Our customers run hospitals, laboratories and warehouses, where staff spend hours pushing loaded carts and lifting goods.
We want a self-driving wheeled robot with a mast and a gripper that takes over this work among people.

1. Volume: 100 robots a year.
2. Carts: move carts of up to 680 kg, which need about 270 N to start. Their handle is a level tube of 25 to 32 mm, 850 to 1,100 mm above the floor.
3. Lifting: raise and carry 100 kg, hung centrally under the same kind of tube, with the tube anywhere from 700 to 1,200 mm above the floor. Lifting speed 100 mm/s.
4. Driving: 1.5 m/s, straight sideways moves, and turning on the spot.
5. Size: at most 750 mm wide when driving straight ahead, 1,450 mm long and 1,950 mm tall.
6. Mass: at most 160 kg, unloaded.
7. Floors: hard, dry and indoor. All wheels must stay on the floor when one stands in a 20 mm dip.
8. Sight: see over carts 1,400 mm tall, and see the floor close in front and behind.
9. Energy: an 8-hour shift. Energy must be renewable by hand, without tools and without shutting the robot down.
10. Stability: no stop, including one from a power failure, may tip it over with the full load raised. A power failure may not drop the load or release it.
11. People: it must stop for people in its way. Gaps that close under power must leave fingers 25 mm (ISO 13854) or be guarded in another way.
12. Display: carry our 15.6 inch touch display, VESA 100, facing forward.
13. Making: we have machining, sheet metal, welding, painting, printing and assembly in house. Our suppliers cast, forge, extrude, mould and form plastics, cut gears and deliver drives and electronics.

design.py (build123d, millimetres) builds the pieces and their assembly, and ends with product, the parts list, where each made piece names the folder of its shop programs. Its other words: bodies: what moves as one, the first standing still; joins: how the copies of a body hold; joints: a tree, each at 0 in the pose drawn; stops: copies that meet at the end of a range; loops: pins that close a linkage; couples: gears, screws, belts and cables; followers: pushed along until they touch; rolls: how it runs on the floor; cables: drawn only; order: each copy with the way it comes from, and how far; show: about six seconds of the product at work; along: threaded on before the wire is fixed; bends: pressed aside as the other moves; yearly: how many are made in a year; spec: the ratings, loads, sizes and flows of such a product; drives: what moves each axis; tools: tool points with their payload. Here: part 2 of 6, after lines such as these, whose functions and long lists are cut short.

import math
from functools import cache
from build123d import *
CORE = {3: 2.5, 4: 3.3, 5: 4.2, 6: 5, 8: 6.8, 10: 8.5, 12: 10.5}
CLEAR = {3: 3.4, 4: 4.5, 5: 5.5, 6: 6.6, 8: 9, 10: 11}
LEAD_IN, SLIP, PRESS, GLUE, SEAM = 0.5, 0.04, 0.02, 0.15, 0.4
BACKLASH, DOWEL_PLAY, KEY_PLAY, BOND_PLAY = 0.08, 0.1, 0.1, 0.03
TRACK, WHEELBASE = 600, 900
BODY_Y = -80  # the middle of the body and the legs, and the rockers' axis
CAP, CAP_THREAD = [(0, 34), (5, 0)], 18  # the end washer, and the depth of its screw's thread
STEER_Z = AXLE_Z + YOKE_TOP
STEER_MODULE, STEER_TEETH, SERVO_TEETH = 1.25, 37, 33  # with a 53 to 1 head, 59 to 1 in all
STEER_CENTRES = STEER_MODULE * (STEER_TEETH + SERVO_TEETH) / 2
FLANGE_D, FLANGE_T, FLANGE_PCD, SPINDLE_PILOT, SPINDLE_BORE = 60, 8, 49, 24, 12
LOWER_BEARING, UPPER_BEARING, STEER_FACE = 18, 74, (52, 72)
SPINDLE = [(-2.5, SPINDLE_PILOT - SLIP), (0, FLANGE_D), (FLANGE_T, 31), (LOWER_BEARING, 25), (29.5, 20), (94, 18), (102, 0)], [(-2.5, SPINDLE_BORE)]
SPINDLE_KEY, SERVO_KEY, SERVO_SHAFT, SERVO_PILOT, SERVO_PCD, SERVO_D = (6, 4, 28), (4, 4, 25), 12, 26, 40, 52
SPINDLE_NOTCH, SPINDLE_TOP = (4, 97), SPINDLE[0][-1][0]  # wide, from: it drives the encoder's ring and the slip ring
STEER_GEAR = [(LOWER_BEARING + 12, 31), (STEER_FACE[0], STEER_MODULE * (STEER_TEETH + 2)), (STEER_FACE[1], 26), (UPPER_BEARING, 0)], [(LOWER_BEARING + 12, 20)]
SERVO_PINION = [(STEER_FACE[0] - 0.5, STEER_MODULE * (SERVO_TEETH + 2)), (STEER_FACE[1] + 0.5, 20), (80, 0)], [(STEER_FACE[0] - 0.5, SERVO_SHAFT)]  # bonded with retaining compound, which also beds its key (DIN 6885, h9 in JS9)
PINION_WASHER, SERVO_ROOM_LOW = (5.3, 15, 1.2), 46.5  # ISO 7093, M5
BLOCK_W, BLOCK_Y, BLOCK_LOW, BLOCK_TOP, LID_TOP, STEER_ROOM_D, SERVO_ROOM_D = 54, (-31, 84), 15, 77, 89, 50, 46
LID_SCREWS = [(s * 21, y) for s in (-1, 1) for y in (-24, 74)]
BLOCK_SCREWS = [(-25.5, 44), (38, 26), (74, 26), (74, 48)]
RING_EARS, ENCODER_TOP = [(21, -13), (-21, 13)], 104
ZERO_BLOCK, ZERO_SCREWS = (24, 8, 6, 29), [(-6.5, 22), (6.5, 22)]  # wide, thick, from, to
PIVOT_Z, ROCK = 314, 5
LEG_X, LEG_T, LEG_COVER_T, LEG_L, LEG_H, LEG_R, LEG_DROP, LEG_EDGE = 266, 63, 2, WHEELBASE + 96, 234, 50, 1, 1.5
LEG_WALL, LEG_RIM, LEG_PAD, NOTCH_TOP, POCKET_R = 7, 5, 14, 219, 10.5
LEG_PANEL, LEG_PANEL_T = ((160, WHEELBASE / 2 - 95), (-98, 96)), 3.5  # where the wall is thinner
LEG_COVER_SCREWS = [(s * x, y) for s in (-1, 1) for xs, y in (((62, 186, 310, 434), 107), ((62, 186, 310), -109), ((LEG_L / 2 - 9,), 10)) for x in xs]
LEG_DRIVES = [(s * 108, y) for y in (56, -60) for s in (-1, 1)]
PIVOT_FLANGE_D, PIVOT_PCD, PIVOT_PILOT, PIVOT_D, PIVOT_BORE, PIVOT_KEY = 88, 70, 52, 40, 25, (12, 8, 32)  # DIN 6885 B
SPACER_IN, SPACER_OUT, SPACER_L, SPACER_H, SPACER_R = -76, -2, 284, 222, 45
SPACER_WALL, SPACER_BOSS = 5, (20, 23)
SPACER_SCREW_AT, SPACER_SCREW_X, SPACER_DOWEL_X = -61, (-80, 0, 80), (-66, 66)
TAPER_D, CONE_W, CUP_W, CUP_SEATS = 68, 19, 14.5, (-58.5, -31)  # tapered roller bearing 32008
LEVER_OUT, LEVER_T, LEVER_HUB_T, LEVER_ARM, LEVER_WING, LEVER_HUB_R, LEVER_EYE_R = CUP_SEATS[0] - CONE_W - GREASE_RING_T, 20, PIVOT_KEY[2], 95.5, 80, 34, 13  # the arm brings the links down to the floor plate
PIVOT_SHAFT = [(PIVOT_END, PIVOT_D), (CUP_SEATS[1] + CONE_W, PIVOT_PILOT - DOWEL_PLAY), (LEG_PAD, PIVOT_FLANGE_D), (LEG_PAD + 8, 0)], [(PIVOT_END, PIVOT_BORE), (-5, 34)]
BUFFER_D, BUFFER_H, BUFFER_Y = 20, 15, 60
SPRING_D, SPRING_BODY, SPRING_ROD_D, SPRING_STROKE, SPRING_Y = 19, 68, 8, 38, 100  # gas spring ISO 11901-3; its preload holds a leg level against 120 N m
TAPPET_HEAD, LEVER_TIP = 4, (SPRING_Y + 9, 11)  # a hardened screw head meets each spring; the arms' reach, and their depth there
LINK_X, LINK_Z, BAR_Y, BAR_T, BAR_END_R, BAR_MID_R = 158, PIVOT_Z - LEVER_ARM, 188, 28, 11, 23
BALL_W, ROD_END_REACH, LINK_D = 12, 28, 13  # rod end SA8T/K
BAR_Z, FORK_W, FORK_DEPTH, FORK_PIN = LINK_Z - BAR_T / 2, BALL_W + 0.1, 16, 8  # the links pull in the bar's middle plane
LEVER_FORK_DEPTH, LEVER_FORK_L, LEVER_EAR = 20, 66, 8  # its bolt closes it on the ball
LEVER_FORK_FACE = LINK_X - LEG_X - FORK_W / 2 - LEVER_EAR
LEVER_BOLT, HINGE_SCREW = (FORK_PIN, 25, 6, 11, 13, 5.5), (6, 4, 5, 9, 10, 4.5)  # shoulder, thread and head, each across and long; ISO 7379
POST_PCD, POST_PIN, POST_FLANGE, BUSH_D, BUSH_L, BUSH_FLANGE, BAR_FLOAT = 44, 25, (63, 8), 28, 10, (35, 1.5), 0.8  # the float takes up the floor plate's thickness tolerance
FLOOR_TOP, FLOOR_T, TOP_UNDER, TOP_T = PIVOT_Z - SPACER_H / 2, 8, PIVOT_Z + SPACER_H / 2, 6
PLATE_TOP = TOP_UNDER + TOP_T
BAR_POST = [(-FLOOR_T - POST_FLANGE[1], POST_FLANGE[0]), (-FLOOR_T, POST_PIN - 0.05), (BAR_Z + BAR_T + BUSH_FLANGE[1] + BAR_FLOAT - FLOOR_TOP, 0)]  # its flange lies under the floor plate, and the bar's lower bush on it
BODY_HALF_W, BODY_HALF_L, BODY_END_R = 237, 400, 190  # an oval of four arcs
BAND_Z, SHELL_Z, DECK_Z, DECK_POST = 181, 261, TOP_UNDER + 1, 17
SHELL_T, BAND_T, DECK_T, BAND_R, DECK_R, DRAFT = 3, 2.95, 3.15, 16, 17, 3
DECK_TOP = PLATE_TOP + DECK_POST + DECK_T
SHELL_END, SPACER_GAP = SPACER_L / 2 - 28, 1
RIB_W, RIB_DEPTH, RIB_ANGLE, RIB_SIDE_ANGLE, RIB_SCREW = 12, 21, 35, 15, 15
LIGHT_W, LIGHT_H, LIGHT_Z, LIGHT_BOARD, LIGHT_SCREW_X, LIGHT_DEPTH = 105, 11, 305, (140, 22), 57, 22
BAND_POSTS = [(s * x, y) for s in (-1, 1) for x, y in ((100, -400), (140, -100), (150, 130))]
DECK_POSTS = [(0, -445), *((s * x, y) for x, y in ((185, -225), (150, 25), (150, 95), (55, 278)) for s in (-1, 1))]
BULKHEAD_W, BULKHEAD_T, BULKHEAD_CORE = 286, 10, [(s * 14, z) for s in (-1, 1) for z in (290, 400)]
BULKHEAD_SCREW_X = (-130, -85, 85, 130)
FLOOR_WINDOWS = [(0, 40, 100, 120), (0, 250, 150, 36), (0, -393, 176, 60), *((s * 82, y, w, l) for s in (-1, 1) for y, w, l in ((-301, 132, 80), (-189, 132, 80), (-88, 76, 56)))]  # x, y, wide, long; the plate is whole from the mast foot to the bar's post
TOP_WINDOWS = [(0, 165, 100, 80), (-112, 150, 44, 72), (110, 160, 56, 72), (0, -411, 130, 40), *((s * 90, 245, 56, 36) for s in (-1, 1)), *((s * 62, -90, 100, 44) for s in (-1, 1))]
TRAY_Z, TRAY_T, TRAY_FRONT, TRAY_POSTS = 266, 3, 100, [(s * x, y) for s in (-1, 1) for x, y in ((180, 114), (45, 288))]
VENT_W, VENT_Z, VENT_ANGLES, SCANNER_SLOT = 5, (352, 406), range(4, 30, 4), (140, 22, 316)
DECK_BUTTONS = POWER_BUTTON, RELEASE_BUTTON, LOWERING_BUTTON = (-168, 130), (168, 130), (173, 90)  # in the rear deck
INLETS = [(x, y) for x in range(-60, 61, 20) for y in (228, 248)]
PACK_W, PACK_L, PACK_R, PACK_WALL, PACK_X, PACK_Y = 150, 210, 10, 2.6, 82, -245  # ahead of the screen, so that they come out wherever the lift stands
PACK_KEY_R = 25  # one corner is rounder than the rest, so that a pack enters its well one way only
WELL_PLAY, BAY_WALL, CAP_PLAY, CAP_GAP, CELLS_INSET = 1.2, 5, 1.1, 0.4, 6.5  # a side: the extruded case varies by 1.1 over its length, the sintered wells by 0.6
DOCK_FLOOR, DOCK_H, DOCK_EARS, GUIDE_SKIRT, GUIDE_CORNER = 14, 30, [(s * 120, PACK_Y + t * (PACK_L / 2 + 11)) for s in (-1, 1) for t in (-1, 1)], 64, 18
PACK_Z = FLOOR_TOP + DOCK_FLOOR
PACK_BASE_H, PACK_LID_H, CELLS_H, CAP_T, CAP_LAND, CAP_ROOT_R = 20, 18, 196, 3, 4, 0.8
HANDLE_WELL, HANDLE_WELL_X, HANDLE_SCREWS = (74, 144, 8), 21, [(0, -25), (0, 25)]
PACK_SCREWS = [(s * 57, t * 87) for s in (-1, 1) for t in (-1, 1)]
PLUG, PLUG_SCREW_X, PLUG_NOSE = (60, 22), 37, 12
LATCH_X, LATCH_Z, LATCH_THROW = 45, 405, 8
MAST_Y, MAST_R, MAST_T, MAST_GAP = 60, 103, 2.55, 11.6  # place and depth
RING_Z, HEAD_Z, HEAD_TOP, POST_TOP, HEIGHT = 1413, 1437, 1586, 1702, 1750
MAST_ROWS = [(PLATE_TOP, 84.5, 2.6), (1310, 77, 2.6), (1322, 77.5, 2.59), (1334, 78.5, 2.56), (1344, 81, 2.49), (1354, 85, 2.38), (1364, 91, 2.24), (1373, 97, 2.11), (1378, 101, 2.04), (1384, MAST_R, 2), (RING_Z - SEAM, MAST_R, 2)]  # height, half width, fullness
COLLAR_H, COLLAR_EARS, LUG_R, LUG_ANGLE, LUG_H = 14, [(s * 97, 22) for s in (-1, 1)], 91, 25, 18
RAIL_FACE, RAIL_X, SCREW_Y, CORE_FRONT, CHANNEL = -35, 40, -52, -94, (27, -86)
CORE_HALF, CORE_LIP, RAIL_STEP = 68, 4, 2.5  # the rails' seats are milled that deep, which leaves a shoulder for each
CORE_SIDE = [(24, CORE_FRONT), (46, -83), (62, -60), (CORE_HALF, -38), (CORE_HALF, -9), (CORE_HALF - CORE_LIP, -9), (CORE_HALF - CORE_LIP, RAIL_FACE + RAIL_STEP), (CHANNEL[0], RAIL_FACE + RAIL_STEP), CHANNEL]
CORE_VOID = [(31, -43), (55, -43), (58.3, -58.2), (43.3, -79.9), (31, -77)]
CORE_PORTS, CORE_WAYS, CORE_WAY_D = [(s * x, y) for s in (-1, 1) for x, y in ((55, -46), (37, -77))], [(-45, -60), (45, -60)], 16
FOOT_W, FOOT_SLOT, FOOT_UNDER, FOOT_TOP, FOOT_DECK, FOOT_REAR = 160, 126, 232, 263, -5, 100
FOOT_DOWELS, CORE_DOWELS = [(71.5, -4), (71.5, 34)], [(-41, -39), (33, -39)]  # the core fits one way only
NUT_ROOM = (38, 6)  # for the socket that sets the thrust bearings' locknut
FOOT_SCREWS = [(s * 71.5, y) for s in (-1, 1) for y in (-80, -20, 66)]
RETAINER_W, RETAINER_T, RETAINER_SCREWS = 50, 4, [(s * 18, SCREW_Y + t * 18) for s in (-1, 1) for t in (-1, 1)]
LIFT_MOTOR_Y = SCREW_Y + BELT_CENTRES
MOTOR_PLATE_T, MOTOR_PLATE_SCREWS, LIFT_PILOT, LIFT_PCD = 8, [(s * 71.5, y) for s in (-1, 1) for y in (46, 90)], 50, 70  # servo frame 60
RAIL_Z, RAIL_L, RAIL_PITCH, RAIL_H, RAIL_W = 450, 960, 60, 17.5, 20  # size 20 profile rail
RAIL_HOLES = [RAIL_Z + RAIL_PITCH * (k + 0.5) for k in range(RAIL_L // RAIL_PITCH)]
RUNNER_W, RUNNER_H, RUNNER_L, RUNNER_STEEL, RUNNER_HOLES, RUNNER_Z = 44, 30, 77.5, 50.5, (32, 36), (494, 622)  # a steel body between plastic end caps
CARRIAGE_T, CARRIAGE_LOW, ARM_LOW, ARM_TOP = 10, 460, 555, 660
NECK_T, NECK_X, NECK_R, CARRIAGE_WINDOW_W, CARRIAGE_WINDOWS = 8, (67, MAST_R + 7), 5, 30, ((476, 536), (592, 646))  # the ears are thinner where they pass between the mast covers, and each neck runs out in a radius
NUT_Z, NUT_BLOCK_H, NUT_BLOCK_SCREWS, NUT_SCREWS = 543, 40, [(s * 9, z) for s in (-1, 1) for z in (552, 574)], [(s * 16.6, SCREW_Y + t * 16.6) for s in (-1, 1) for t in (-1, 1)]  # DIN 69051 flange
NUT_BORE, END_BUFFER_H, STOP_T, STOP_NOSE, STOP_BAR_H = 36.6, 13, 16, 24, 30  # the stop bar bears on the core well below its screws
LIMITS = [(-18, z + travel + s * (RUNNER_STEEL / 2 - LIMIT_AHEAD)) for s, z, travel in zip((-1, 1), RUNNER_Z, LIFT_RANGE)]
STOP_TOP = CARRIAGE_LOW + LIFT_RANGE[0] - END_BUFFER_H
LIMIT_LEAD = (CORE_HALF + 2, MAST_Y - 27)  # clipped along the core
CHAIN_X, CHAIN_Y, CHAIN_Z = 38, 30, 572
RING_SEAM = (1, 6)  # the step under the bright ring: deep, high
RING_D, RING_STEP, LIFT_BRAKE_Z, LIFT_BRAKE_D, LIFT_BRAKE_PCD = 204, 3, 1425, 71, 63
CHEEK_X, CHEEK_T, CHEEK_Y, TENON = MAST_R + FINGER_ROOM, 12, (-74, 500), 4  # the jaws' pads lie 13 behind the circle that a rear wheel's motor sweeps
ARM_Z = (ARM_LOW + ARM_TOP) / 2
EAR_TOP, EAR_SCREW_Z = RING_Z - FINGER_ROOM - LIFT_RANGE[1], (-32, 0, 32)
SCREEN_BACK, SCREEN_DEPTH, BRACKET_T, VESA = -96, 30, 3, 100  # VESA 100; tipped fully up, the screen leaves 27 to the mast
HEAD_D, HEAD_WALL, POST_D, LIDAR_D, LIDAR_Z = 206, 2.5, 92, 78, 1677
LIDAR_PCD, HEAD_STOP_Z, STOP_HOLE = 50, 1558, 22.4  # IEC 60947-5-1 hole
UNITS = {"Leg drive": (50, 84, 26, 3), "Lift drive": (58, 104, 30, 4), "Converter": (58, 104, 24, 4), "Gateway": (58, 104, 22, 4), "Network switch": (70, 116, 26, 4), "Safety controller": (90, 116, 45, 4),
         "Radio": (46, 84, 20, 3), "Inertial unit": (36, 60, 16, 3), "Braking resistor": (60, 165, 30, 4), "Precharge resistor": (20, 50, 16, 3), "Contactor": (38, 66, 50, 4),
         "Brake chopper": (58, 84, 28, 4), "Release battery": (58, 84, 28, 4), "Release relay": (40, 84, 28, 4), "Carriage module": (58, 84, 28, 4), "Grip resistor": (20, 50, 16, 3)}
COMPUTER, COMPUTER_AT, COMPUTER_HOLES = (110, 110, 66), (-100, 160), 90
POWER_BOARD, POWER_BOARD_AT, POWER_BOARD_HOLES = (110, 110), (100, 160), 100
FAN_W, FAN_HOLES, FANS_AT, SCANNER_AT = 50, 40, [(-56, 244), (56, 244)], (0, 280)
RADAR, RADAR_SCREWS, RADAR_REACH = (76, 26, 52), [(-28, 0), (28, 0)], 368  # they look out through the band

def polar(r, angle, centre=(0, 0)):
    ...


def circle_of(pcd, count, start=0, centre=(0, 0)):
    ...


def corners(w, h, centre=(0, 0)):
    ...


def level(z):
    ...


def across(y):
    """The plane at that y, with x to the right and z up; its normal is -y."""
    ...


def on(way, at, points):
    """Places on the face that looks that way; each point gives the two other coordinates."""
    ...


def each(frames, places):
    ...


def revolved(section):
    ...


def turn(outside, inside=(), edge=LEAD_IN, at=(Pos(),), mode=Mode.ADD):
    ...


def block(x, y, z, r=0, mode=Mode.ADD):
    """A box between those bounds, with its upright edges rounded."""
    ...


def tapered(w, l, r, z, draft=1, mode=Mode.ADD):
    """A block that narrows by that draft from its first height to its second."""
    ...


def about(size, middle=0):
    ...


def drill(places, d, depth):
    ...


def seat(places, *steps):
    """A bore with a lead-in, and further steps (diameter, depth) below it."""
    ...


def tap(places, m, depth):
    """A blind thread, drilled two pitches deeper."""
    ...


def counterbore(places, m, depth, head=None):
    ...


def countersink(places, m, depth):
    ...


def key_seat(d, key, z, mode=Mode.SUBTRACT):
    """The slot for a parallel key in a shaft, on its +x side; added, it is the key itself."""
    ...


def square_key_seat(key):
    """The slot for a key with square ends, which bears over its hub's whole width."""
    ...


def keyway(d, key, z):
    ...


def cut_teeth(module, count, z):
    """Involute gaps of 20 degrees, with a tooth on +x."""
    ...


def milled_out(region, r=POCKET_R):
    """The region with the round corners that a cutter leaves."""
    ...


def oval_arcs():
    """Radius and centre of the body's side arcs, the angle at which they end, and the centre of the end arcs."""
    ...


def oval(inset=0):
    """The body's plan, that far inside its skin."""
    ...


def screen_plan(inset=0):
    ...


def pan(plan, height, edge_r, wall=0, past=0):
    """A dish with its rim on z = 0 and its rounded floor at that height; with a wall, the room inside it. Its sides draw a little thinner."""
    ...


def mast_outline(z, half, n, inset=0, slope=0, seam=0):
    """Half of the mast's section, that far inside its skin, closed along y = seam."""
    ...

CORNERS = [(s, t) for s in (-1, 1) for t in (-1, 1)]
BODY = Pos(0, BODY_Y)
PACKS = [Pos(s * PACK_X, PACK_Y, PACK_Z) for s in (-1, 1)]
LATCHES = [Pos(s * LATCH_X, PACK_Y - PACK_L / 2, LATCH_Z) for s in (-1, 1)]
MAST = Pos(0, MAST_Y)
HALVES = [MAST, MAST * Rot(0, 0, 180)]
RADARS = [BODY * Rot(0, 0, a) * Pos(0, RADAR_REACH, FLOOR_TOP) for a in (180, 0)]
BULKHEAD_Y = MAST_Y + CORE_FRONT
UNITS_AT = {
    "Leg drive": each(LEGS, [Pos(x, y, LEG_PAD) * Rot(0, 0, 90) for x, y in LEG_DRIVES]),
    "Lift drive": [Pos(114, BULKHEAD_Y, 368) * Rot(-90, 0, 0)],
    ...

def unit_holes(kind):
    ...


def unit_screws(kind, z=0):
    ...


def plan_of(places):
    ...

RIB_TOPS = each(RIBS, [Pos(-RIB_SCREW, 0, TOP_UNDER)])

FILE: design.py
# ---- Steering

@cache
def make_spindle():
    with BuildPart() as spindle:
        turn(*SPINDLE)
        key_seat(20, SPINDLE_KEY, STEER_FACE[0] + 4)
        block((0, 10), about(SPINDLE_NOTCH[0]), (SPINDLE_NOTCH[1], SPINDLE_TOP), mode=Mode.SUBTRACT)
        drill(on("+Z", FLANGE_T, circle_of(FLANGE_PCD, 6, 30)), CLEAR[5], FLANGE_T)
    return spindle.part


@cache
def make_steering_gear():
    with BuildPart() as gear:
        turn(*STEER_GEAR)
        cut_teeth(STEER_MODULE, STEER_TEETH, STEER_FACE)
        keyway(20, SPINDLE_KEY, (LOWER_BEARING + 12, UPPER_BEARING))
    return gear.part


@cache
def make_steering_pinion():
    with BuildPart() as pinion:
        turn(*SERVO_PINION)
        cut_teeth(STEER_MODULE, SERVO_TEETH, (STEER_FACE[0] - 0.5, STEER_FACE[1] + 0.5))
        keyway(SERVO_SHAFT, SERVO_KEY, (STEER_FACE[0] - 0.5, SERVO_PINION[0][-1][0]))
    return pinion.part


@cache
def make_steering_block():
    with BuildPart() as case:
        block(about(BLOCK_W), BLOCK_Y, (BLOCK_LOW, BLOCK_TOP), 2)
        seat(on("+Z", BLOCK_TOP, [(0, 0)]), (STEER_ROOM_D, BLOCK_TOP - LOWER_BEARING - 12), (47 - PRESS, BLOCK_TOP - LOWER_BEARING + 0.2), (42, BLOCK_TOP - LOWER_BEARING + 1), (33, BLOCK_TOP - BLOCK_LOW))
        drill(on("+Z", BLOCK_TOP, [(0, STEER_CENTRES)]), SERVO_ROOM_D, BLOCK_TOP - SERVO_ROOM_LOW)
        tap(on("+Z", BLOCK_TOP, LID_SCREWS), 5, 10)
        tap(on("+X", BLOCK_W / 2, BLOCK_SCREWS) + on("-X", -BLOCK_W / 2, BLOCK_SCREWS), 5, 10.5)
        tap(on("-Y", BLOCK_Y[0], ZERO_SCREWS), 3, 5)
    return case.part


SERVO_SCREWS = circle_of(SERVO_PCD, 4, 45, (0, STEER_CENTRES))


@cache
def make_steering_lid():
    with BuildPart() as lid:
        block(about(BLOCK_W), BLOCK_Y, (BLOCK_TOP, LID_TOP), 2)
        turn([(UPPER_BEARING, STEER_ROOM_D - SLIP), (BLOCK_TOP, 0)], edge=0)
        seat(on("-Z", UPPER_BEARING, [(0, 0)]), (42 - PRESS, 12), (36, LID_TOP - UPPER_BEARING))
        seat(on("-Z", BLOCK_TOP, [(0, STEER_CENTRES)]), (SERVO_PILOT, LID_TOP - BLOCK_TOP))
        counterbore(on("-Z", BLOCK_TOP, SERVO_SCREWS), 5, LID_TOP - BLOCK_TOP, 6)
        drill(on("+Z", LID_TOP, LID_SCREWS), CLEAR[5], LID_TOP - BLOCK_TOP)
        tap(on("+Z", LID_TOP, RING_EARS), 3, 8)
    return lid.part


@cache
def make_zero_block():
    """A screw head of the spindle stands behind its sight hole when the wheel runs straight."""
    with BuildPart() as lug:
        with BuildSketch(across(BLOCK_Y[0])):
            with Locations((0, sum(ZERO_BLOCK[2:]) / 2)):
                RectangleRounded(ZERO_BLOCK[0], ZERO_BLOCK[3] - ZERO_BLOCK[2], 5)
        extrude(amount=ZERO_BLOCK[1])
        drill(on("+Y", BLOCK_Y[0], ZERO_SCREWS), CLEAR[3], ZERO_BLOCK[1])
        drill(on("+Y", BLOCK_Y[0], [(0, FLANGE_T + 4)]), CLEAR[4], ZERO_BLOCK[1])
    return lug.part


# ---- Legs and rocker

def leg_outline(inset=0):
    with BuildSketch() as outline:
        with Locations((0, -LEG_DROP)):
            RectangleRounded(LEG_L - 2 * inset, LEG_H - 2 * inset, LEG_R - inset)
    return outline.sketch


LEG_BLOCK_SCREWS = [(s * (WHEELBASE / 2 - u), STEER_Z + z - PIVOT_Z) for s in (-1, 1) for u, z in BLOCK_SCREWS]


@cache
def make_leg():
    with BuildPart() as leg:
        extrude(leg_outline(), LEG_T)
        chamfer(leg.edges().group_by(Axis.Z)[0], LEG_EDGE)
        with BuildSketch(mode=Mode.PRIVATE) as room:
            add(leg_outline(LEG_RIM))
            with Locations(*LEG_COVER_SCREWS):
                Circle(6, mode=Mode.SUBTRACT)
        with BuildSketch(level(LEG_WALL)):
            add(milled_out(room.sketch))
            for s in (-1, 1):
                with Locations((s * (WHEELBASE / 2 - sum(BLOCK_Y) / 2), NOTCH_TOP - PIVOT_Z - 20)):
                    Rectangle(BLOCK_Y[1] - BLOCK_Y[0] + 2, 40)
                with Locations((s * LEG_L / 2, NOTCH_TOP - PIVOT_Z - 20)):
                    Rectangle(60, 40)
        extrude(amount=LEG_T, mode=Mode.SUBTRACT)
        for s in (-1, 1):
            block(sorted(s * x for x in LEG_PANEL[0]), LEG_PANEL[1], (LEG_PANEL_T, LEG_WALL), POCKET_R, Mode.SUBTRACT)
        turn([(LEG_WALL, PIVOT_FLANGE_D + 4), (LEG_PAD, 0)], edge=0)
        for x, y in LEG_DRIVES:
            block(about(UNITS["Leg drive"][1], x), about(20, y), (LEG_WALL, LEG_PAD), 5)
        seat(on("+Z", LEG_PAD, [(0, 0)]), (PIVOT_PILOT, LEG_PAD))
        drill(on("+Z", LEG_PAD, circle_of(PIVOT_PCD, 6)), 8, LEG_PAD)
        tap(on("+Z", LEG_PAD, [(x + u, y) for x, y in LEG_DRIVES for _, u in unit_holes("Leg drive")]), 3, 8)
        tap(on("+Z", LEG_T, LEG_COVER_SCREWS), 3, 9)
        countersink(on("-Z", 0, LEG_BLOCK_SCREWS), 5, LEG_WALL)
    return leg.part


@cache
def make_leg_cover():
    with BuildPart() as cover:
        extrude(leg_outline(), LEG_COVER_T)
        chamfer(cover.edges().group_by(Axis.Z)[-1], LEG_EDGE)
        countersink(on("+Z", LEG_COVER_T, LEG_COVER_SCREWS), 3, LEG_COVER_T)
    return cover.part


@cache
def make_spacer():
    with BuildPart() as spacer:
        block(about(SPACER_L), about(SPACER_H), (SPACER_IN, SPACER_OUT), SPACER_R)
        with BuildSketch(mode=Mode.PRIVATE) as room:
            RectangleRounded(SPACER_L - 2 * SPACER_WALL, SPACER_H - 2 * SPACER_WALL, SPACER_R - SPACER_WALL)
            Circle(TAPER_D / 2 + 8, mode=Mode.SUBTRACT)
            Rectangle(10, SPACER_H, mode=Mode.SUBTRACT)
            with Locations(*((x, t * SPACER_H / 2) for x in SPACER_SCREW_X for t in (-1, 1))):
                RectangleRounded(SPACER_BOSS[0], 2 * SPACER_BOSS[1], 6, mode=Mode.SUBTRACT)
            with Locations(*((x, -SPACER_H / 2) for x in SPACER_DOWEL_X)):
                RectangleRounded(SPACER_BOSS[0], 2 * SPACER_BOSS[1], 3, mode=Mode.SUBTRACT)
        extrude(level(SPACER_IN) * milled_out(room.sketch), SPACER_OUT - SPACER_IN - SPACER_WALL, dir=(0, 0, 1), mode=Mode.SUBTRACT)
        seat(on("-Z", SPACER_IN, [(0, 0)]), (TAPER_D - PRESS, CUP_SEATS[0] - SPACER_IN), (60, CUP_SEATS[1] - SPACER_IN))
        seat(on("+Z", SPACER_OUT, [(0, 0)]), (TAPER_D - PRESS, SPACER_OUT - CUP_SEATS[1]))
        for way, y in (("+Y", SPACER_H / 2), ("-Y", -SPACER_H / 2)):
            tap(on(way, y, [(x, SPACER_SCREW_AT) for x in SPACER_SCREW_X]), 8, 16)
        drill(on("-Y", -SPACER_H / 2, [(x, SPACER_SCREW_AT) for x in SPACER_DOWEL_X]), 6 - PRESS, 11)
    return spacer.part


PIVOT_KEY_AT = LEVER_OUT - LEVER_HUB_T / 2


@cache
def make_pivot_shaft():
    with BuildPart() as shaft:
        turn(*PIVOT_SHAFT)
        key_seat(PIVOT_D, square_key_seat(PIVOT_KEY), PIVOT_KEY_AT)
        drill(on("+Z", PIVOT_SHAFT[0][-1][0], circle_of(PIVOT_PCD, 6)), CLEAR[8], 8)
    return shaft.part


LEVER_MIDDLE, TAPPET_Y = LEVER_OUT - LEVER_T / 2, FLOOR_TOP + SPRING_BODY + SPRING_STROKE + TAPPET_HEAD - PIVOT_Z
TAPPETS = on("-Y", TAPPET_Y, [(s * SPRING_Y, LEVER_MIDDLE) for s in (-1, 1)])
LEVER_EYE = on("-Z", LEVER_FORK_FACE, [(0, -LEVER_ARM)])


@cache
def lever_blank():
    """Its arms rest on the gas springs, and its wings land on the buffers at the ends of the rocker's range."""
    slope = math.radians(ROCK)
    drop = (PIVOT_Z - FLOOR_TOP - BUFFER_H - (BUFFER_Y + BUFFER_D / 2) * math.tan(slope)) * math.cos(slope)
    side = [(LEVER_WING, -drop), (LEVER_WING, 12 - drop), (LEVER_HUB_R, TAPPET_Y), (LEVER_TIP[0], TAPPET_Y), (LEVER_TIP[0], TAPPET_Y + LEVER_TIP[1]), polar(LEVER_HUB_R, 77)]
    with BuildPart() as lever:
        with BuildSketch(level(LEVER_OUT - LEVER_T)):
            Polygon(*side, *((-x, y) for x, y in side[::-1]), align=None)
            fillet([v for v in vertices() if v.Y == TAPPET_Y and abs(v.X) < SPRING_Y], 9)
            Circle(LEVER_HUB_R)
            with Locations((0, -LEVER_ARM)):
                Circle(LEVER_EYE_R + 1)
            fillet([v for v in vertices() if math.isclose(v.Y, -drop) and abs(v.X) < LEVER_EYE_R + 1], 9)
            with Locations((-34, -60), (34, -60)):
                Circle(19, mode=Mode.SUBTRACT)
        extrude(amount=LEVER_T)
        turn([(LEVER_OUT - LEVER_HUB_T, 2 * LEVER_HUB_R - 6), (LEVER_OUT, 0)], edge=0)
        with BuildSketch(level(LEVER_FORK_FACE)):
            with Locations((0, LEVER_FORK_L / 2 - LEVER_ARM - LEVER_EYE_R)):
                SlotOverall(LEVER_FORK_L, 2 * LEVER_EYE_R, rotation=90)
        extrude(amount=LEVER_OUT - LEVER_T - LEVER_FORK_FACE)
        seat(on("+Z", LEVER_OUT, [(0, 0)]), (PIVOT_D + SLIP, LEVER_HUB_T))
        drill(LEVER_EYE, LEVER_BOLT[2], LEVER_OUT - LEVER_FORK_FACE)
        drill(LEVER_EYE, FORK_PIN, LEVER_BOLT[1] + 1.5)
        drill(TAPPETS, 6, 2 * LEVER_TIP[1])
    return lever.part


@cache
def make_rocker_lever():
    """A fork holds the link's ball on both sides."""
    with BuildPart() as lever:
        add(lever_blank())
        block(about(2 * LEVER_EYE_R + 2), (-LEVER_ARM - LEVER_EYE_R - 1, LEVER_FORK_DEPTH - LEVER_ARM), about(FORK_W, LINK_X - LEG_X), mode=Mode.SUBTRACT)
        keyway(PIVOT_D, PIVOT_KEY, (LEVER_OUT - LEVER_HUB_T, LEVER_OUT))
    return lever.part


@cache
def bar_blank():
    with BuildPart() as bar:
        with BuildSketch():
            with Locations((-LINK_X, 0), (LINK_X, 0)):
                Circle(BAR_END_R)
            Polygon((-LINK_X, -BAR_END_R), (0, -BAR_MID_R), (LINK_X, -BAR_END_R), (LINK_X, BAR_END_R), (0, BAR_MID_R), (-LINK_X, BAR_END_R), align=None)
            fillet([v for v in vertices() if abs(v.X) < 1], 100)
        extrude(amount=BAR_T)
        seat(on("+Z", BAR_T, [(0, 0)]), (BUSH_D, BAR_T))
        drill(on("+Z", BAR_T, [(-LINK_X, 0), (LINK_X, 0)]), FORK_PIN - PRESS, BAR_T)
    return bar.part


@cache
def make_cross_bar():
    """Each end is a fork round a rod end's ball."""
    with BuildPart() as bar:
        add(bar_blank())
        with BuildSketch(across(0)):
            with Locations((-LINK_X, BAR_T / 2), (LINK_X, BAR_T / 2)):
                RectangleRounded(2 * FORK_DEPTH, FORK_W, 5.5)
        extrude(amount=BAR_MID_R, both=True, mode=Mode.SUBTRACT)
    return bar.part


@cache
def make_bar_post():
    with BuildPart() as post:
        turn(BAR_POST)
        tap(on("+Z", BAR_POST[-1][0], [(0, 0)]), 8, CAP_THREAD)
        countersink(on("-Z", BAR_POST[0][0], circle_of(POST_PCD, 4, 45)), 6, POST_FLANGE[1])
    return post.part


LINK_L = BAR_Y - BODY_Y
LINK_ROD = [(ROD_END_REACH, LINK_D), (LINK_L - ROD_END_REACH, 0)]


@cache
def make_link_rod():
    with BuildPart() as rod:
        turn(LINK_ROD)
        tap(on("-Z", LINK_ROD[0][0], [(0, 0)]) + on("+Z", LINK_ROD[1][0], [(0, 0)]), 8, 18)
    return rod.part


# ---- Chassis

SPACER_SCREWS = [(s * (LEG_X + SPACER_SCREW_AT), BODY_Y + y) for s in (-1, 1) for y in SPACER_SCREW_X]
SPACER_DOWELS = [(s * (LEG_X + SPACER_SCREW_AT), BODY_Y + y) for s in (-1, 1) for y in SPACER_DOWEL_X]
POST_FLANGE_SCREWS = circle_of(POST_PCD, 4, 45, (0, BAR_Y))
FLOOR_DOWELS = SPACER_DOWELS + [(x, MAST_Y + y) for x, y in FOOT_DOWELS]
BULKHEAD_SCREWS = [(x, BULKHEAD_Y - BULKHEAD_T / 2) for x in BULKHEAD_SCREW_X]
BULKHEAD_UNITS = ("Lift drive", "Converter", "Gateway", "Brake chopper", "Release battery", "Release relay")
BUFFERS, GAS_SPRINGS = ([(s * (LEG_X + LEVER_MIDDLE), BODY_Y + t * y) for s, t in CORNERS] for y in (BUFFER_Y, SPRING_Y))
SOCKET_SCREWS = plan_of(each(PACKS, on("+Z", 0, [(-PLUG_SCREW_X, 0), (PLUG_SCREW_X, 0)])))
LATCH_SCREWS = [(s * 18, -27) for s in (-1, 1)]
ANCHOR_SCREWS, BUSH_HOLE = [(-14, 0), (14, 0)], 21
FIXED_ANCHOR, MOVING_ANCHOR = MAST * Pos(-CHAIN_X, CHAIN_Y, PLATE_TOP), MAST * Pos(CHAIN_X, CHAIN_Y, CHAIN_Z)


@cache
def make_floor_plate():
    def holes(d, points):
        drill(on("+Z", FLOOR_T, points), d, FLOOR_T)
    with BuildPart() as plate:
        with BuildSketch():
            add(BODY * oval(10))
            for x, y, w, l in FLOOR_WINDOWS:
                with Locations((x, y)):
                    RectangleRounded(w, l, 14, mode=Mode.SUBTRACT)
        extrude(amount=FLOOR_T)
        holes(CLEAR[8], SPACER_SCREWS + [(x, MAST_Y + y) for x, y in FOOT_SCREWS])
        holes(CLEAR[6], BULKHEAD_SCREWS + GAS_SPRINGS)
        holes(CLEAR[4], plan_of(each(RADARS, on("+Z", 0, RADAR_SCREWS))))
        seat(on("-Z", 0, [(0, BAR_Y)]), (POST_PIN, FLOOR_T))
        holes(6, BUFFERS + POST_FLANGE_SCREWS)
        holes(6 + DOWEL_PLAY, FLOOR_DOWELS)
        holes(4, BAND_POSTS + TRAY_POSTS + DOCK_EARS + SOCKET_SCREWS + plan_of(unit_screws("Braking resistor") + unit_screws("Contactor")))
        holes(3, plan_of(unit_screws("Inertial unit") + unit_screws("Precharge resistor")))
    return plate.part


def pack_bay(grow):
    """The outline round both packs."""
    with BuildSketch() as bay:
        with Locations((0, PACK_Y)):
            RectangleRounded(2 * PACK_X + PACK_W + 2 * grow, PACK_L + 2 * grow, PACK_R + grow)
    return bay.sketch


def pack_plan(inset=0, side=1):
    """A pack's outline, that far inside its skin; its key corner lies at the rear, on that side."""
    with BuildSketch() as plan:
        Rectangle(PACK_W - 2 * inset, PACK_L - 2 * inset)
        fillet([v for v in vertices() if side * v.X < 0 or v.Y < 0], max(PACK_R - inset, 3))
        fillet([v for v in vertices() if side * v.X > 0 and v.Y > 0], PACK_KEY_R - inset)
    return plan.sketch


def pack_wells(grow):
    well = pack_plan(-grow)
    with BuildSketch() as wells:
        with Locations((-PACK_X, PACK_Y), (PACK_X, PACK_Y)):
            add(well)
    return wells.sketch


@cache
def make_top_plate():
    def holes(d, points):
        drill(on("+Z", TOP_T, points), d, TOP_T)
    with BuildPart() as plate:
        with BuildSketch():
            add(BODY * oval(6))
            add(pack_bay(BAY_WALL + 0.3), mode=Mode.SUBTRACT)
            with Locations((0, MAST_Y + (CORE_FRONT + 13) / 2 - 0.25)):
                RectangleRounded(141, 13.5 - CORE_FRONT, 6, mode=Mode.SUBTRACT)
            for x, y, w, l in TOP_WINDOWS:
                with Locations((x, y)):
                    RectangleRounded(w, l, 14, mode=Mode.SUBTRACT)
            with Locations(LIMIT_LEAD):
                Circle(9, mode=Mode.SUBTRACT)
        extrude(amount=TOP_T)
        holes(28, DECK_BUTTONS)
        holes(CLEAR[8], SPACER_SCREWS)
        holes(CLEAR[6], BULKHEAD_SCREWS)
        holes(CLEAR[4], plan_of(RIB_TOPS + each(LATCHES, on("+Z", 0, LATCH_SCREWS))))
        holes(BUSH_HOLE, plan_of([FIXED_ANCHOR]))
        holes(4, DECK_POSTS + DOCK_EARS + plan_of(each(HALVES, on("+Z", 0, COLLAR_EARS)) + each([FIXED_ANCHOR], on("+Z", 0, ANCHOR_SCREWS)) + unit_screws("Network switch") + unit_screws("Safety controller")))
        holes(3, plan_of(unit_screws("Radio")))
    return plate.part


@cache
def make_bulkhead():
    with BuildPart() as wall:
        with BuildSketch(across(0)):
            Rectangle(BULKHEAD_W, SPACER_H)
            with Locations((-57, 3), (57, 3)):
                RectangleRounded(54, 102, 10, mode=Mode.SUBTRACT)
            with Locations(*((s * at.position.X, at.position.Z - PIVOT_Z) for at in UNITS_AT["Converter"] for s in (-1, 1))):
                RectangleRounded(34, 56, 10, mode=Mode.SUBTRACT)
            with Locations((0, 31)):
                RectangleRounded(34, 74, 14, mode=Mode.SUBTRACT)
            with Locations((-50, -SPACER_H / 2), (50, -SPACER_H / 2)):
                RectangleRounded(44, 80, 12, mode=Mode.SUBTRACT)
        extrude(amount=BULKHEAD_T)
        drill(on("+Y", 0, [(x, z - PIVOT_Z) for x, z in BULKHEAD_CORE]), CLEAR[6], BULKHEAD_T)
        drill([Pos(0, -BULKHEAD_Y, -PIVOT_Z) * at for kind in BULKHEAD_UNITS for at in unit_screws(kind)], 4, BULKHEAD_T)
        for way, z in (("+Z", SPACER_H / 2), ("-Z", -SPACER_H / 2)):
            tap(on(way, z, [(x, -BULKHEAD_T / 2) for x in BULKHEAD_SCREW_X]), 6, 16)
    return wall.part


FAN_SCREWS = [(x + s * FAN_HOLES / 2, y + s * FAN_HOLES / 2) for x, y in FANS_AT for s in (-1, 1)]
SCANNER_SCREWS = [(SCANNER_AT[0] + s * 20, SCANNER_AT[1] + s * 20) for s in (-1, 1)]
COMPUTER_SCREWS = corners(COMPUTER_HOLES, COMPUTER_HOLES, COMPUTER_AT)
POWER_SCREWS = corners(POWER_BOARD_HOLES, POWER_BOARD_HOLES, POWER_BOARD_AT)


@cache
def make_electronics_tray():
    with BuildPart() as tray:
        with BuildSketch():
            add(BODY * oval(8))
            with Locations((0, TRAY_FRONT)):
                Rectangle(380, BODY_HALF_L, align=(Align.CENTER, Align.MIN), mode=Mode.INTERSECT)
                RectangleRounded(80, 190, 12, mode=Mode.SUBTRACT)
            with Locations((-106, 300), (106, 300)):
                RectangleRounded(42, 88, 5, mode=Mode.SUBTRACT)
            with Locations(*FANS_AT):
                Circle(FAN_W / 2 - 3, mode=Mode.SUBTRACT)
        extrude(amount=TRAY_T)
        drill(on("+Z", TRAY_T, TRAY_POSTS + COMPUTER_SCREWS), CLEAR[4], TRAY_T)
        drill(on("+Z", TRAY_T, SCANNER_SCREWS), CLEAR[3], TRAY_T)
        drill(on("+Z", TRAY_T, POWER_SCREWS + FAN_SCREWS), 3, TRAY_T)
    return tray.part


# ---- Body covers

def spacer_notch(z):
    """What the spacers take out of a cover that stands at that height."""
    with BuildPart() as notch:
        with BuildSketch(Plane.YZ):
            with Locations((0, PIVOT_Z - z)):
                RectangleRounded(SPACER_L + 2 * SPACER_GAP, SPACER_H + 2 * SPACER_GAP, SPACER_R + SPACER_GAP)
        extrude(amount=BODY_HALF_W + 10, both=True)
    return notch.part

def shell_skin():
    """The outer face of a shell, round the body's end at +y, on z = 0 at the band's seam."""
    with BuildPart() as drum:
        extrude(oval(), DECK_Z - SEAM - SHELL_Z)
    skin = Shell([f for f in drum.faces() if abs(f.normal_at().Z) < 0.5])
    return skin.cut(Solid.make_box(600, 600, 600, Plane((-300, SHELL_END - 600, -100))), spacer_notch(SHELL_Z))


def slot_through(w, h, z, turn_by=0):
    """A slot with round ends through the shell's end arc."""
    with BuildPart() as slot:
        with BuildSketch(across(BODY_END_R + 5)):
            with Locations((0, z - SHELL_Z)):
                SlotOverall(max(w, h), min(w, h), rotation=90 * (h > w))
        extrude(amount=40)
    return Pos(0, oval_arcs()[3]) * Rot(0, 0, turn_by) * slot.part


def shell_from(skin):
    for face in skin.faces():
        thicken(face, -SHELL_T)


@cache
def make_front_shell():
    skin = shell_skin().cut(slot_through(LIGHT_W + 2.4, LIGHT_H + 0.6, LIGHT_Z))
    with BuildPart() as shell:
        shell_from(skin)
    return shell.part


@cache
def make_rear_shell():
    vents = [slot_through(VENT_W, VENT_Z[1] - VENT_Z[0], sum(VENT_Z) / 2, s * a) for a in VENT_ANGLES for s in (-1, 1)]
    skin = shell_skin().cut(slot_through(*SCANNER_SLOT), *vents)
    with BuildPart() as shell:
        shell_from(skin)
    return shell.part


SCANNER_WINDOW = (BODY_END_R - SHELL_T - GLUE, 2, 52, 36)  # outer radius, thickness, degrees, height


@cache
def make_scanner_window():
    r, t, angle, h = SCANNER_WINDOW
    with BuildPart() as pane:
        with BuildSketch(Plane.XZ.rotated((0, 0, 90 - angle / 2))):
            with Locations((r - t / 2, 0)):
                Rectangle(t, h)
        revolve(axis=Axis.Z, revolution_arc=angle)
    return pane.part


@cache
def make_shell_rib():
    """Bonded inside a shell; it hangs from the top plate, and its toe steadies the band's rim."""
    with BuildPart() as rib:
        with BuildSketch(across(RIB_W / 2)):
            Polygon((-9, SHELL_Z - 7), (-1, SHELL_Z - 7), (-1, SHELL_Z + 1), (-GLUE, SHELL_Z + 4), (-GLUE, TOP_UNDER), (-RIB_DEPTH, TOP_UNDER), (-RIB_DEPTH, TOP_UNDER - 20), (-11, TOP_UNDER - 40), align=None)
        extrude(amount=RIB_W)
        drill(on("+Z", TOP_UNDER, [(-RIB_SCREW, 0)]), 5, 13)
    return rib.part


BAND = (oval, SHELL_Z - SEAM - BAND_Z, BAND_R)
DECK = (oval, DECK_TOP - DECK_Z, DECK_R)
SCREEN_TRAY = (screen_plan, SCREEN_DEPTH, 12)


@cache
def make_lower_band():
    """Drawn as it is formed, floor up."""
    with BuildPart() as band:
        add(pan(*BAND))
        add(pan(*BAND, BAND_T, 1), mode=Mode.SUBTRACT)
        add(Rot(0, 180, 0) * spacer_notch(SHELL_Z - SEAM), mode=Mode.SUBTRACT)
        for d, holes in ((CLEAR[5], BAND_POSTS), (10.5, INLETS)):
            drill(on("+Z", BAND[1], [(x, y - BODY_Y) for x, y in holes]), d, BAND_T)
    return band.part


def deck_half(side):
    with BuildPart() as deck:
        add(BODY * pan(*DECK))
        add(BODY * pan(*DECK, DECK_T, 1), mode=Mode.SUBTRACT)
        split(bisect_by=across(MAST_Y + side * SEAM / 2), keep=Keep.TOP if side < 0 else Keep.BOTTOM)
        extrude(MAST * Rot(0, 0, 90 - 90 * side) * Face(mast_outline(*MAST_ROWS[0], inset=-1.2)), DECK[1], dir=(0, 0, 1), mode=Mode.SUBTRACT)
        drill(on("+Z", DECK[1], [(x, y) for x, y in DECK_POSTS if side * (y - MAST_Y) > 0]), CLEAR[5], DECK_T)
    return deck.part


@cache
def make_front_deck():
    with BuildPart() as deck:
        add(deck_half(-1))
        extrude(pack_wells(WELL_PLAY + 0.8), DECK[1], mode=Mode.SUBTRACT)
    return deck.part


@cache
def make_rear_deck():
    with BuildPart() as deck:
        add(deck_half(1))
        drill(on("+Z", DECK[1], DECK_BUTTONS), STOP_HOLE, DECK_T)
    return deck.part


@cache
def make_light_diffuser():
    """z points out of the body from the light board's face."""
    def drum(r, mode):
        turn([(-20, 2 * r), (20, 0)], edge=0, at=on("+Y", 0, [(0, LIGHT_DEPTH - BODY_END_R)]), mode=mode)
    with BuildPart() as flange:
        block(about(LIGHT_W + 24), about(LIGHT_BOARD[1]), (0, LIGHT_DEPTH), 3)
        drum(BODY_END_R - SHELL_T - GLUE, Mode.INTERSECT)
    with BuildPart() as diffuser:
        with BuildSketch():
            SlotOverall(LIGHT_W, LIGHT_H)
        extrude(amount=LIGHT_DEPTH + 1)
        drum(BODY_END_R, Mode.INTERSECT)
        add(flange.part)
        block(about(LIGHT_W - 1), about(LIGHT_BOARD[1] - 4), (0, 8), 2, mode=Mode.SUBTRACT)
        drill(on("-Z", 0, [(-LIGHT_SCREW_X, 0), (LIGHT_SCREW_X, 0)]), 2.4, LIGHT_DEPTH)
    return diffuser.part


# ---- Batteries

def dock_ears():
    for x, y in DOCK_EARS:
        block(about(16, x), about(24, y - math.copysign(5, y - PACK_Y)), (0, 6), 4)


@cache
def make_battery_dock():
    with BuildPart() as dock:
        extrude(pack_bay(BAY_WALL), DOCK_H)
        dock_ears()
        extrude(level(DOCK_FLOOR) * pack_wells(WELL_PLAY), DOCK_H, mode=Mode.SUBTRACT)
        chamfer([e for w in dock.faces().sort_by(Axis.Z)[-1].inner_wires() for e in w.edges()], 2)
        extrude(pack_wells(-9), DOCK_H, mode=Mode.SUBTRACT)
        for s in (-1, 1):
            block(about(PLUG[0], s * PACK_X), (PACK_Y, 0), (0, DOCK_FLOOR - 3), mode=Mode.SUBTRACT)
        drill(on("+Z", 6, DOCK_EARS), CLEAR[4], 6)
    return dock.part


@cache
def make_battery_guide():
    """The corners of its skirt hold a pack upright until the dock's chamfers take it."""
    with BuildPart() as guide:
        extrude(level(-GUIDE_SKIRT) * pack_bay(BAY_WALL), GUIDE_SKIRT + DECK_POST - 1)
        dock_ears()
        extrude(level(-GUIDE_SKIRT) * pack_wells(WELL_PLAY), GUIDE_SKIRT + DECK_POST, mode=Mode.SUBTRACT)
        chamfer([e for w in guide.faces().sort_by(Axis.Z)[-1].inner_wires() for e in w.edges()], 2)
        block(about(4 * PACK_X + 20), about(PACK_L - 2 * GUIDE_CORNER, PACK_Y), (-GUIDE_SKIRT, 0), mode=Mode.SUBTRACT)
        for s in (-1, 1):
            block(about(PACK_W - 2 * GUIDE_CORNER, s * PACK_X), about(PACK_L + 2 * BAY_WALL + 2, PACK_Y), (-GUIDE_SKIRT, 0), mode=Mode.SUBTRACT)
        drill(on("+Z", 6, DOCK_EARS), CLEAR[4], 6)
    return guide.part


CASE_Z = (CAP_T + CAP_GAP, PACK_BASE_H + CELLS_H + PACK_LID_H - CAP_T - CAP_GAP)
LATCH_HOLES = [(s * (PACK_X - LATCH_X), LATCH_Z - PACK_Z) for s in (-1, 1)]


def pack_block(inset, z, mode=Mode.ADD, side=1):
    extrude(level(z[0]) * pack_plan(inset, side), z[1] - z[0], dir=(0, 0, 1), mode=mode)


@cache
def make_battery_case():
    with BuildPart() as case:
        pack_block(0, CASE_Z)
        pack_block(PACK_WALL, CASE_Z, Mode.SUBTRACT)
        drill(on("-Y", -PACK_L / 2, LATCH_HOLES), 11, PACK_WALL)
    return case.part


def cap_roots(cap):
    """Where walls, bosses and ribs meet the inside of its face."""
    floors = cap.faces().filter_by(Plane.XY).filter_by_position(Axis.Z, *about(0.1, -CAP_T))
    return [edge for floor in floors if floor.bounding_box().size.X < PACK_W - 2 * PACK_WALL for edge in floor.edges()]


def cap_pins(height):
    """The wells of a cap's screws."""
    return [at * revolved([(0, 0), (4.2, 0), (4, CAP_LAND - height), (CLEAR[4] / 2, CAP_LAND - height), (CLEAR[4] / 2, -height), (0, -height)]) for at in on("+Z", 0, PACK_SCREWS)]


def pack_cap(height, side=1):
    """A moulded end of the case, with its face on z = 0; its bosses stand on the cells. Four tapered ribs centre it where the case's walls can give, and sealant fills the gap."""
    skirt, draft = PACK_WALL + CAP_PLAY, (height - CAP_T) * math.tan(math.radians(1))
    with BuildPart() as cap:
        for root, end, mode in ((skirt, skirt + draft, Mode.ADD), (skirt + 2.8, skirt + 2.8 - draft, Mode.SUBTRACT)):
            loft([level(-CAP_T) * pack_plan(root, side), level(-height) * pack_plan(end, side)], ruled=True, mode=mode)
        for angle in range(0, 360, 90):
            with Locations(Rot(0, 0, angle) * Pos((PACK_L if angle % 180 else PACK_W) / 2 - PACK_WALL - 1.5, 0)):
                tapered(3, 4, 0, (-CAP_T, -CAP_T - 12), 4)
        pack_block(0, (-CAP_T, 0), side=side)
        chamfer(cap.edges().group_by(Axis.Z)[-1], 1.2)
        with Locations(*PACK_SCREWS):
            add(revolved([(0, -CAP_T), (6.6, -CAP_T), (6.2, -height), (0, -height)]))
        add(cap_pins(height), mode=Mode.SUBTRACT)
    return cap.part


@cache
def make_battery_base():
    """Drawn as it is moulded, face up."""
    with BuildPart() as base:
        add(pack_cap(PACK_BASE_H, -1))
        for y in (-40, 40):
            with Locations((0, y)):
                tapered(PACK_W - 8, 2, 0, (-CAP_T, -PACK_BASE_H), 0.7)
        fillet(cap_roots(base), CAP_ROOT_R)
        block(about(PLUG[0] + 2 * GLUE), about(PLUG[1] + 2 * GLUE), (-CAP_T, 0), 3 + GLUE, mode=Mode.SUBTRACT)
    return base.part


def handle_well():
    floor = CAP_T - PACK_LID_H
    with BuildPart() as well:
        with Locations((HANDLE_WELL_X, 0)):
            tapered(*HANDLE_WELL, (0, floor), 2)
        with Locations(*HANDLE_SCREWS):
            add(revolved([(0, floor), (CLEAR[4] / 2 + 0.05, floor), (CLEAR[4] / 2, -PACK_LID_H), (0, -PACK_LID_H)]))
    return well.part


@cache
def make_battery_lid():
    """The handle folds into a closed well, whose floor lies on the cells; lid, base and screws are bedded on sealant."""
    with BuildPart() as lid:
        add(pack_cap(PACK_LID_H))
        with Locations((HANDLE_WELL_X, 0)):
            tapered(HANDLE_WELL[0] + 5.6, HANDLE_WELL[1] + 5.6, HANDLE_WELL[2] + 2.8, (-CAP_T, -PACK_LID_H), 2)
        fillet(cap_roots(lid), CAP_ROOT_R)
        add(handle_well(), mode=Mode.SUBTRACT)
    return lid.part


# ---- Mast and lift

def core_section():
    with BuildSketch() as section:
        Polygon(*CORE_SIDE, *((-x, y) for x, y in CORE_SIDE[::-1]), align=None)
        fillet(section.vertices(), 1.5)
        with BuildSketch(mode=Mode.PRIVATE) as void:
            Polygon(*CORE_VOID[::-1], align=None)
            with Locations(*CORE_PORTS):
                Circle(7.5, mode=Mode.SUBTRACT)
            add(faces().sort_by(SortBy.AREA)[-1], mode=Mode.REPLACE)
            fillet(vertices(), 1)
            mirror(about=Plane.YZ)
        add(void.sketch, mode=Mode.SUBTRACT)
        with Locations(*CORE_PORTS):
            Circle(CORE[8] / 2, mode=Mode.SUBTRACT)
    return section.sketch


RAIL_SCREWS = [(s * RAIL_X, z) for s in (-1, 1) for z in RAIL_HOLES]
STOP_SCREWS = [(s * RAIL_X, STOP_TOP - STOP_T / 2) for s in (-1, 1)]


@cache
def make_mast_core():
    with BuildPart() as core:
        extrude(level(FOOT_TOP) * core_section(), RING_Z - FOOT_TOP, dir=(0, 0, 1))
        block(about(2 * RAIL_X + RAIL_W), (RAIL_FACE, 0), (FOOT_TOP, RING_Z), mode=Mode.SUBTRACT)
        drill(on("+Z", RING_Z, CORE_PORTS) + on("-Z", FOOT_TOP, CORE_PORTS), 8, 22)
        drill(on("+Y", RAIL_FACE, RAIL_SCREWS + STOP_SCREWS), 5, 12)
        drill(on("-Y", CORE_FRONT, BULKHEAD_CORE), 6, 12)
        drill(on("+X", CORE_HALF, LIMITS), 8, CORE_LIP)  # M8 x 1 for the limit switches
        drill(on("+Z", RING_Z, CORE_DOWELS) + on("-Z", FOOT_TOP, CORE_DOWELS), 4 + DOWEL_PLAY, 10)
    return core.part


@cache
def make_mast_foot():
    with BuildPart() as foot:
        block(about(FOOT_W), (CORE_FRONT + 0.5, FOOT_REAR), (FLOOR_TOP, FOOT_UNDER), 3)
        block(about(FOOT_SLOT), (CORE_FRONT, FOOT_REAR), (FLOOR_TOP, FOOT_UNDER), mode=Mode.SUBTRACT)
        block(about(FOOT_W), (CORE_FRONT + 0.5, FOOT_DECK), (FOOT_UNDER, FOOT_TOP), 3)
        seat(on("+Z", FOOT_TOP, [(0, SCREW_Y)]), (35, 22), (29, FOOT_TOP - FOOT_UNDER))
        drill(on("-Z", FOOT_UNDER, [(0, SCREW_Y)]), *NUT_ROOM)
        tap(on("+Z", FOOT_TOP, RETAINER_SCREWS), 4, 10)
        drill(on("+Z", FOOT_TOP, CORE_PORTS), CLEAR[8], FOOT_TOP - FOOT_UNDER)
        drill(on("+Z", FOOT_TOP, CORE_WAYS), CORE_WAY_D, FOOT_TOP - FOOT_UNDER)
        tap(on("-Z", FLOOR_TOP, FOOT_SCREWS), 8, 19)
        tap(on("+Z", FOOT_UNDER, MOTOR_PLATE_SCREWS), 6, 14)
        drill(on("-Z", FLOOR_TOP, FOOT_DOWELS), 6 - PRESS, 11)
        drill(on("+Z", FOOT_TOP, CORE_DOWELS), 4 - PRESS, 10)
    return foot.part


@cache
def make_bearing_retainer():
    with BuildPart() as plate:
        block(about(RETAINER_W), about(RETAINER_W, SCREW_Y), (0, RETAINER_T), 6)
        drill(on("+Z", RETAINER_T, [(0, SCREW_Y)]), 29, RETAINER_T)
        drill(on("+Z", RETAINER_T, RETAINER_SCREWS), CLEAR[4], RETAINER_T)
    return plate.part


LIFT_MOTOR_SCREWS = circle_of(LIFT_PCD, 4, 45, (0, LIFT_MOTOR_Y))


@cache
def make_motor_plate():
    """It slides in its slots to tension the belt; a spanner reaches its screws under the tray, with the band off."""
    with BuildPart() as plate:
        with BuildSketch():
            with Locations((0, LIFT_MOTOR_Y - 5)):
                RectangleRounded(FOOT_W + 6, 72, 6)
            with Locations((0, LIFT_MOTOR_Y)):
                Circle(LIFT_PILOT / 2 + 0.15, mode=Mode.SUBTRACT)
            with Locations(*MOTOR_PLATE_SCREWS):
                SlotCenterToCenter(6, CLEAR[6], rotation=90, mode=Mode.SUBTRACT)
        extrude(amount=MOTOR_PLATE_T)
        drill(on("+Z", MOTOR_PLATE_T, LIFT_MOTOR_SCREWS), 5, MOTOR_PLATE_T)
    return plate.part


@cache
def make_stop_bar():
    with BuildPart() as bar:
        block(about(2 * RAIL_X + RAIL_W - 2), (RAIL_FACE, RAIL_FACE + 10), (STOP_TOP - STOP_BAR_H, STOP_TOP))
        block(about(STOP_NOSE), (RAIL_FACE, 9), (STOP_TOP - STOP_T, STOP_TOP))
        fillet([e for e in bar.edges().filter_by(Axis.Z) if abs(e.center().X) < RAIL_X and e.center().Y > RAIL_FACE], 6.5)
        drill(on("+Y", RAIL_FACE + 10, STOP_SCREWS), CLEAR[5], 10)
        drill(on("+Z", STOP_TOP, [(0, 0)]), 5, STOP_T)
    return bar.part


RUNNERS = [(s * RAIL_X, z) for s in (-1, 1) for z in RUNNER_Z]
RUNNER_SCREWS = [p for at in RUNNERS for p in corners(*RUNNER_HOLES, at)]
MOVING_ANCHOR_SCREWS = [(CHAIN_X + x, CHAIN_Z + 12) for x, _ in ANCHOR_SCREWS]


@cache
def make_carriage_plate():
    """Its ears reach out through the gaps between the mast covers."""
    with BuildPart() as plate:
        with BuildSketch(across(CARRIAGE_T / 2)):
            ear, waist = CHEEK_X + TENON, RAIL_X + RUNNER_W / 2 + 1
            side = [(waist, CARRIAGE_LOW), (waist, ARM_LOW), (ear, ARM_LOW), (ear, EAR_TOP), (waist, EAR_TOP), (waist, ARM_TOP)]
            Polygon(*side, *((-x, z) for x, z in side[::-1]), align=None)
            fillet([v for v in vertices() if abs(v.X) < ear - 1], 5.5)
            for low, top in CARRIAGE_WINDOWS:
                with Locations((0, (low + top) / 2)):
                    RectangleRounded(CARRIAGE_WINDOW_W, top - low, 10, mode=Mode.SUBTRACT)
        extrude(amount=CARRIAGE_T)
        for s, t in CORNERS:
            block(sorted(s * x for x in NECK_X), sorted((t * NECK_T / 2, t * (CARRIAGE_T + NECK_R))), (ARM_LOW, EAR_TOP), NECK_R, Mode.SUBTRACT)
        drill(on("+Y", CARRIAGE_T / 2, RUNNER_SCREWS), CLEAR[5], CARRIAGE_T)
        drill(on("+Y", CARRIAGE_T / 2, NUT_BLOCK_SCREWS), CLEAR[6], CARRIAGE_T)
        drill(on("+Y", CARRIAGE_T / 2, MOVING_ANCHOR_SCREWS), 4, CARRIAGE_T)
        for way, x in (("+X", ear), ("-X", -ear)):
            tap(on(way, x, [(0, ARM_Z + z) for z in EAR_SCREW_Z]), 6, 14)
    return plate.part


@cache
def make_nut_block():
    """The nut floats in its bore, and is tightened where the screw holds it."""
    with BuildPart() as holder:
        block(about(48), (SCREW_Y - 28, -CARRIAGE_T / 2), (NUT_Z, NUT_Z + NUT_BLOCK_H), 3)
        seat(on("-Z", NUT_Z, [(0, SCREW_Y)]), (NUT_BORE, NUT_BLOCK_H))
        tap(on("-Z", NUT_Z, NUT_SCREWS), 6, 12)
        tap(on("+Y", -CARRIAGE_T / 2, NUT_BLOCK_SCREWS), 6, 12)
    return holder.part


LIFT_BRAKE_SCREWS = circle_of(LIFT_BRAKE_PCD, 3, 90, (0, SCREW_Y))
LUG_SCREWS = [polar(LUG_R, a + s * LUG_ANGLE) for a in (0, 180) for s in (-1, 1)]
RING_TOP = HEAD_Z + RING_STEP
HEAD_RING = [(RING_Z, RING_D - 2 * RING_SEAM[0]), (RING_Z + RING_SEAM[1], RING_D), (HEAD_Z, HEAD_D - 2 * HEAD_WALL - 0.6), (RING_TOP, 0)]
